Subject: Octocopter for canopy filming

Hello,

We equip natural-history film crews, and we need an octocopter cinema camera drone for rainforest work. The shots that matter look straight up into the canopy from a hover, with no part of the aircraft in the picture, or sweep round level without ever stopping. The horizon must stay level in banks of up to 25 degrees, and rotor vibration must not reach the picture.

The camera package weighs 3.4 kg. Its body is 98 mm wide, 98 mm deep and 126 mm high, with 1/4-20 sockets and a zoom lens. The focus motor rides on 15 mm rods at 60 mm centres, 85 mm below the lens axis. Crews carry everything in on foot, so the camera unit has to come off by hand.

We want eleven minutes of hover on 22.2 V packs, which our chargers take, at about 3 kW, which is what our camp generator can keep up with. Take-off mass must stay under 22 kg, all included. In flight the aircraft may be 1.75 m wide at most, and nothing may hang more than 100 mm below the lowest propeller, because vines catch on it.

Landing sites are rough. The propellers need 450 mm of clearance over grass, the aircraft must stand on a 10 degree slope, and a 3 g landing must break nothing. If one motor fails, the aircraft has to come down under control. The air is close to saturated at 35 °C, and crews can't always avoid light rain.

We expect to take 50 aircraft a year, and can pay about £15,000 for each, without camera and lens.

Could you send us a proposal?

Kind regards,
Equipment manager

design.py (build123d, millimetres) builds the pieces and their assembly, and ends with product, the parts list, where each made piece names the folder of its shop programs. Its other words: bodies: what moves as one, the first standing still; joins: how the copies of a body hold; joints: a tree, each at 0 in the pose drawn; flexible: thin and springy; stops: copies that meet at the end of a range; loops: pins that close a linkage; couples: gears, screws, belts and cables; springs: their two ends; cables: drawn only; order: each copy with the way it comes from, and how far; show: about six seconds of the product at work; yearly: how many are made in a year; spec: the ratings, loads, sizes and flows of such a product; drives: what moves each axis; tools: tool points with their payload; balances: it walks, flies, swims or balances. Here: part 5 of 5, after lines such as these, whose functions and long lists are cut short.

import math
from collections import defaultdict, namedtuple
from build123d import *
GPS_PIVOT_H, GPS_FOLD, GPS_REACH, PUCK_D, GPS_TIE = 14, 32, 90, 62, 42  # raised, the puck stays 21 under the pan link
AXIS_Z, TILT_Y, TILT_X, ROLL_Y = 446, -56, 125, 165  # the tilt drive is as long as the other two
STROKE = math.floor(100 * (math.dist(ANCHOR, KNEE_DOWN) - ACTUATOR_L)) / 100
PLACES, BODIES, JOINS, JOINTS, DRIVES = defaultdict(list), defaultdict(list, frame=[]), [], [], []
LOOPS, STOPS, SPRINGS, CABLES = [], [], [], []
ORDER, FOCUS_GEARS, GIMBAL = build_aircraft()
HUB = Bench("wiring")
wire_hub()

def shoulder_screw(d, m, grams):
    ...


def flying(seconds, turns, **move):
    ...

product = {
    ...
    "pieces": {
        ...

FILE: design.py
        "Cap screw M4x25": {"bought": "ISO4762 M4x25", "finish": "stainless steel"},
        "Cap screw M4x30": {"bought": "ISO4762 M4x30", "finish": "stainless steel"},
        "Cap screw M6x35": {"bought": "ISO4762 M6x35", "finish": "stainless steel"},
        "Shoulder screw M4": shoulder_screw(5, 4, 7.8),
        "Shoulder screw M5": shoulder_screw(6, 5, 11.5),
    },
    "bodies": dict(BODIES),
    # glue is epoxy on tubes, arm inserts, motor rings, magnets and battery sockets, retaining compound on bearings, and peelable tape or silicone on the rest
    # tie is a strap's hook-and-loop closure, which opens by hand; screws in tapped metal also take threadlocker, which is not listed
    "joins": JOINS,
    "joints": JOINTS,
    "stops": STOPS,
    "loops": LOOPS,
    "couples": [FOCUS_GEARS],
    "springs": SPRINGS,
    "drives": DRIVES,
    "tools": [{"on": "Camera plate-1", "at": GIMBAL.point((0, TILT_Y, AXIS_Z)), "payload_kg": 3.4}],
    "balances": True,
    # Supply rails
    #   22.2 V, 135 A in hover and 384 A for seconds: two 6S packs (320 A each) > two anti-spark plugs (the hard stop; one alone carries the hover)
    #     > 8 AWG leads > two copper bus rings of 16.5 mm2, 144 A at most in any arc > eight 60 A fuses > 14 AWG pairs and plugs > eight 60 A speed controllers
    #     > plugs and three phase wires a motor, through the arms > rotor motors (48 A peak, sensorless). No common fuse: its opening would drop the aircraft
    #   12 V, 3 A: bus rings > 3 A fuse > the power board's converter > JST PH sockets > two leg actuators (1 A each, own drivers and end switches), four lamp boards, four fans
    #   5 V, 3 A: bus rings > 2 A fuse on the power board > JST XH socket (22.2 V; no 12 V plug mates with it) > power unit > flight controller > inertial unit, satellite receiver, radio receiver (arming and failsafe)
    #     Motor outputs 1 to 8 > speed controllers; auxiliary 1 and 2 > leg actuators; auxiliary 3 > plug > slip ring > gimbal controller (heading)
    #   14.8 V, 8 A in use and 43 A for seconds: two 4S packs on the pan link (52 A each), a 14 AWG pair each > gimbal controller (switch)
    #     > 40 A fuse > 18 AWG cores > pan, roll and tilt motors (4.4 A rated, 12.6 A peak each); encoder boards and gimbal receiver on fine cores
    #     > 7.5 A fuse > video transmitter, and through the roll and tilt shafts > tilt sensor > camera, focus motor (5 A in all)
    # Coax: camera > tilt and roll shafts > video transmitter; flat aerials > radio receiver; side aerial > roll shaft > gimbal receiver; post aerial > tilt sensor
    "cables": CABLES,
    "order": ORDER,
    "show": [
        {"move": {"GPS mast": 90 - GPS_FOLD}, "seconds": 0.7},
        flying(1.6, 3, **{"pan": 150, "tilt": -30}),
        flying(1.6, 6, **{"pan": -40, "roll": 25, "tilt": 15, "focus gear": 100}),
        flying(1.4, 9, **{"pan": 0, "roll": -20, "tilt": -40, "focus gear": -100, "right rod": STROKE, "left rod": STROKE}),
        flying(1.4, 12, **{"roll": 0, "tilt": 0, "focus gear": 0, "right rod": 0, "left rod": 0}),
    ],
    "spec": {
        "grams": 16500,
        "volts": 22.2, "watts": 3000, "run_hours": 0.19,  # in hover
        "loads": [
            {"on": "Motor base-2", "newtons": 82, "way": [0, 0, 1]},  # full thrust of one coaxial pair
            {"on": "Camera plate-1", "newtons": 100},  # the camera in a landing at 3 g
            {"joint": "right leg", "newton_metres": 44},  # the splay of a locked leg in that landing, on ground without grip
        ],
    },
}
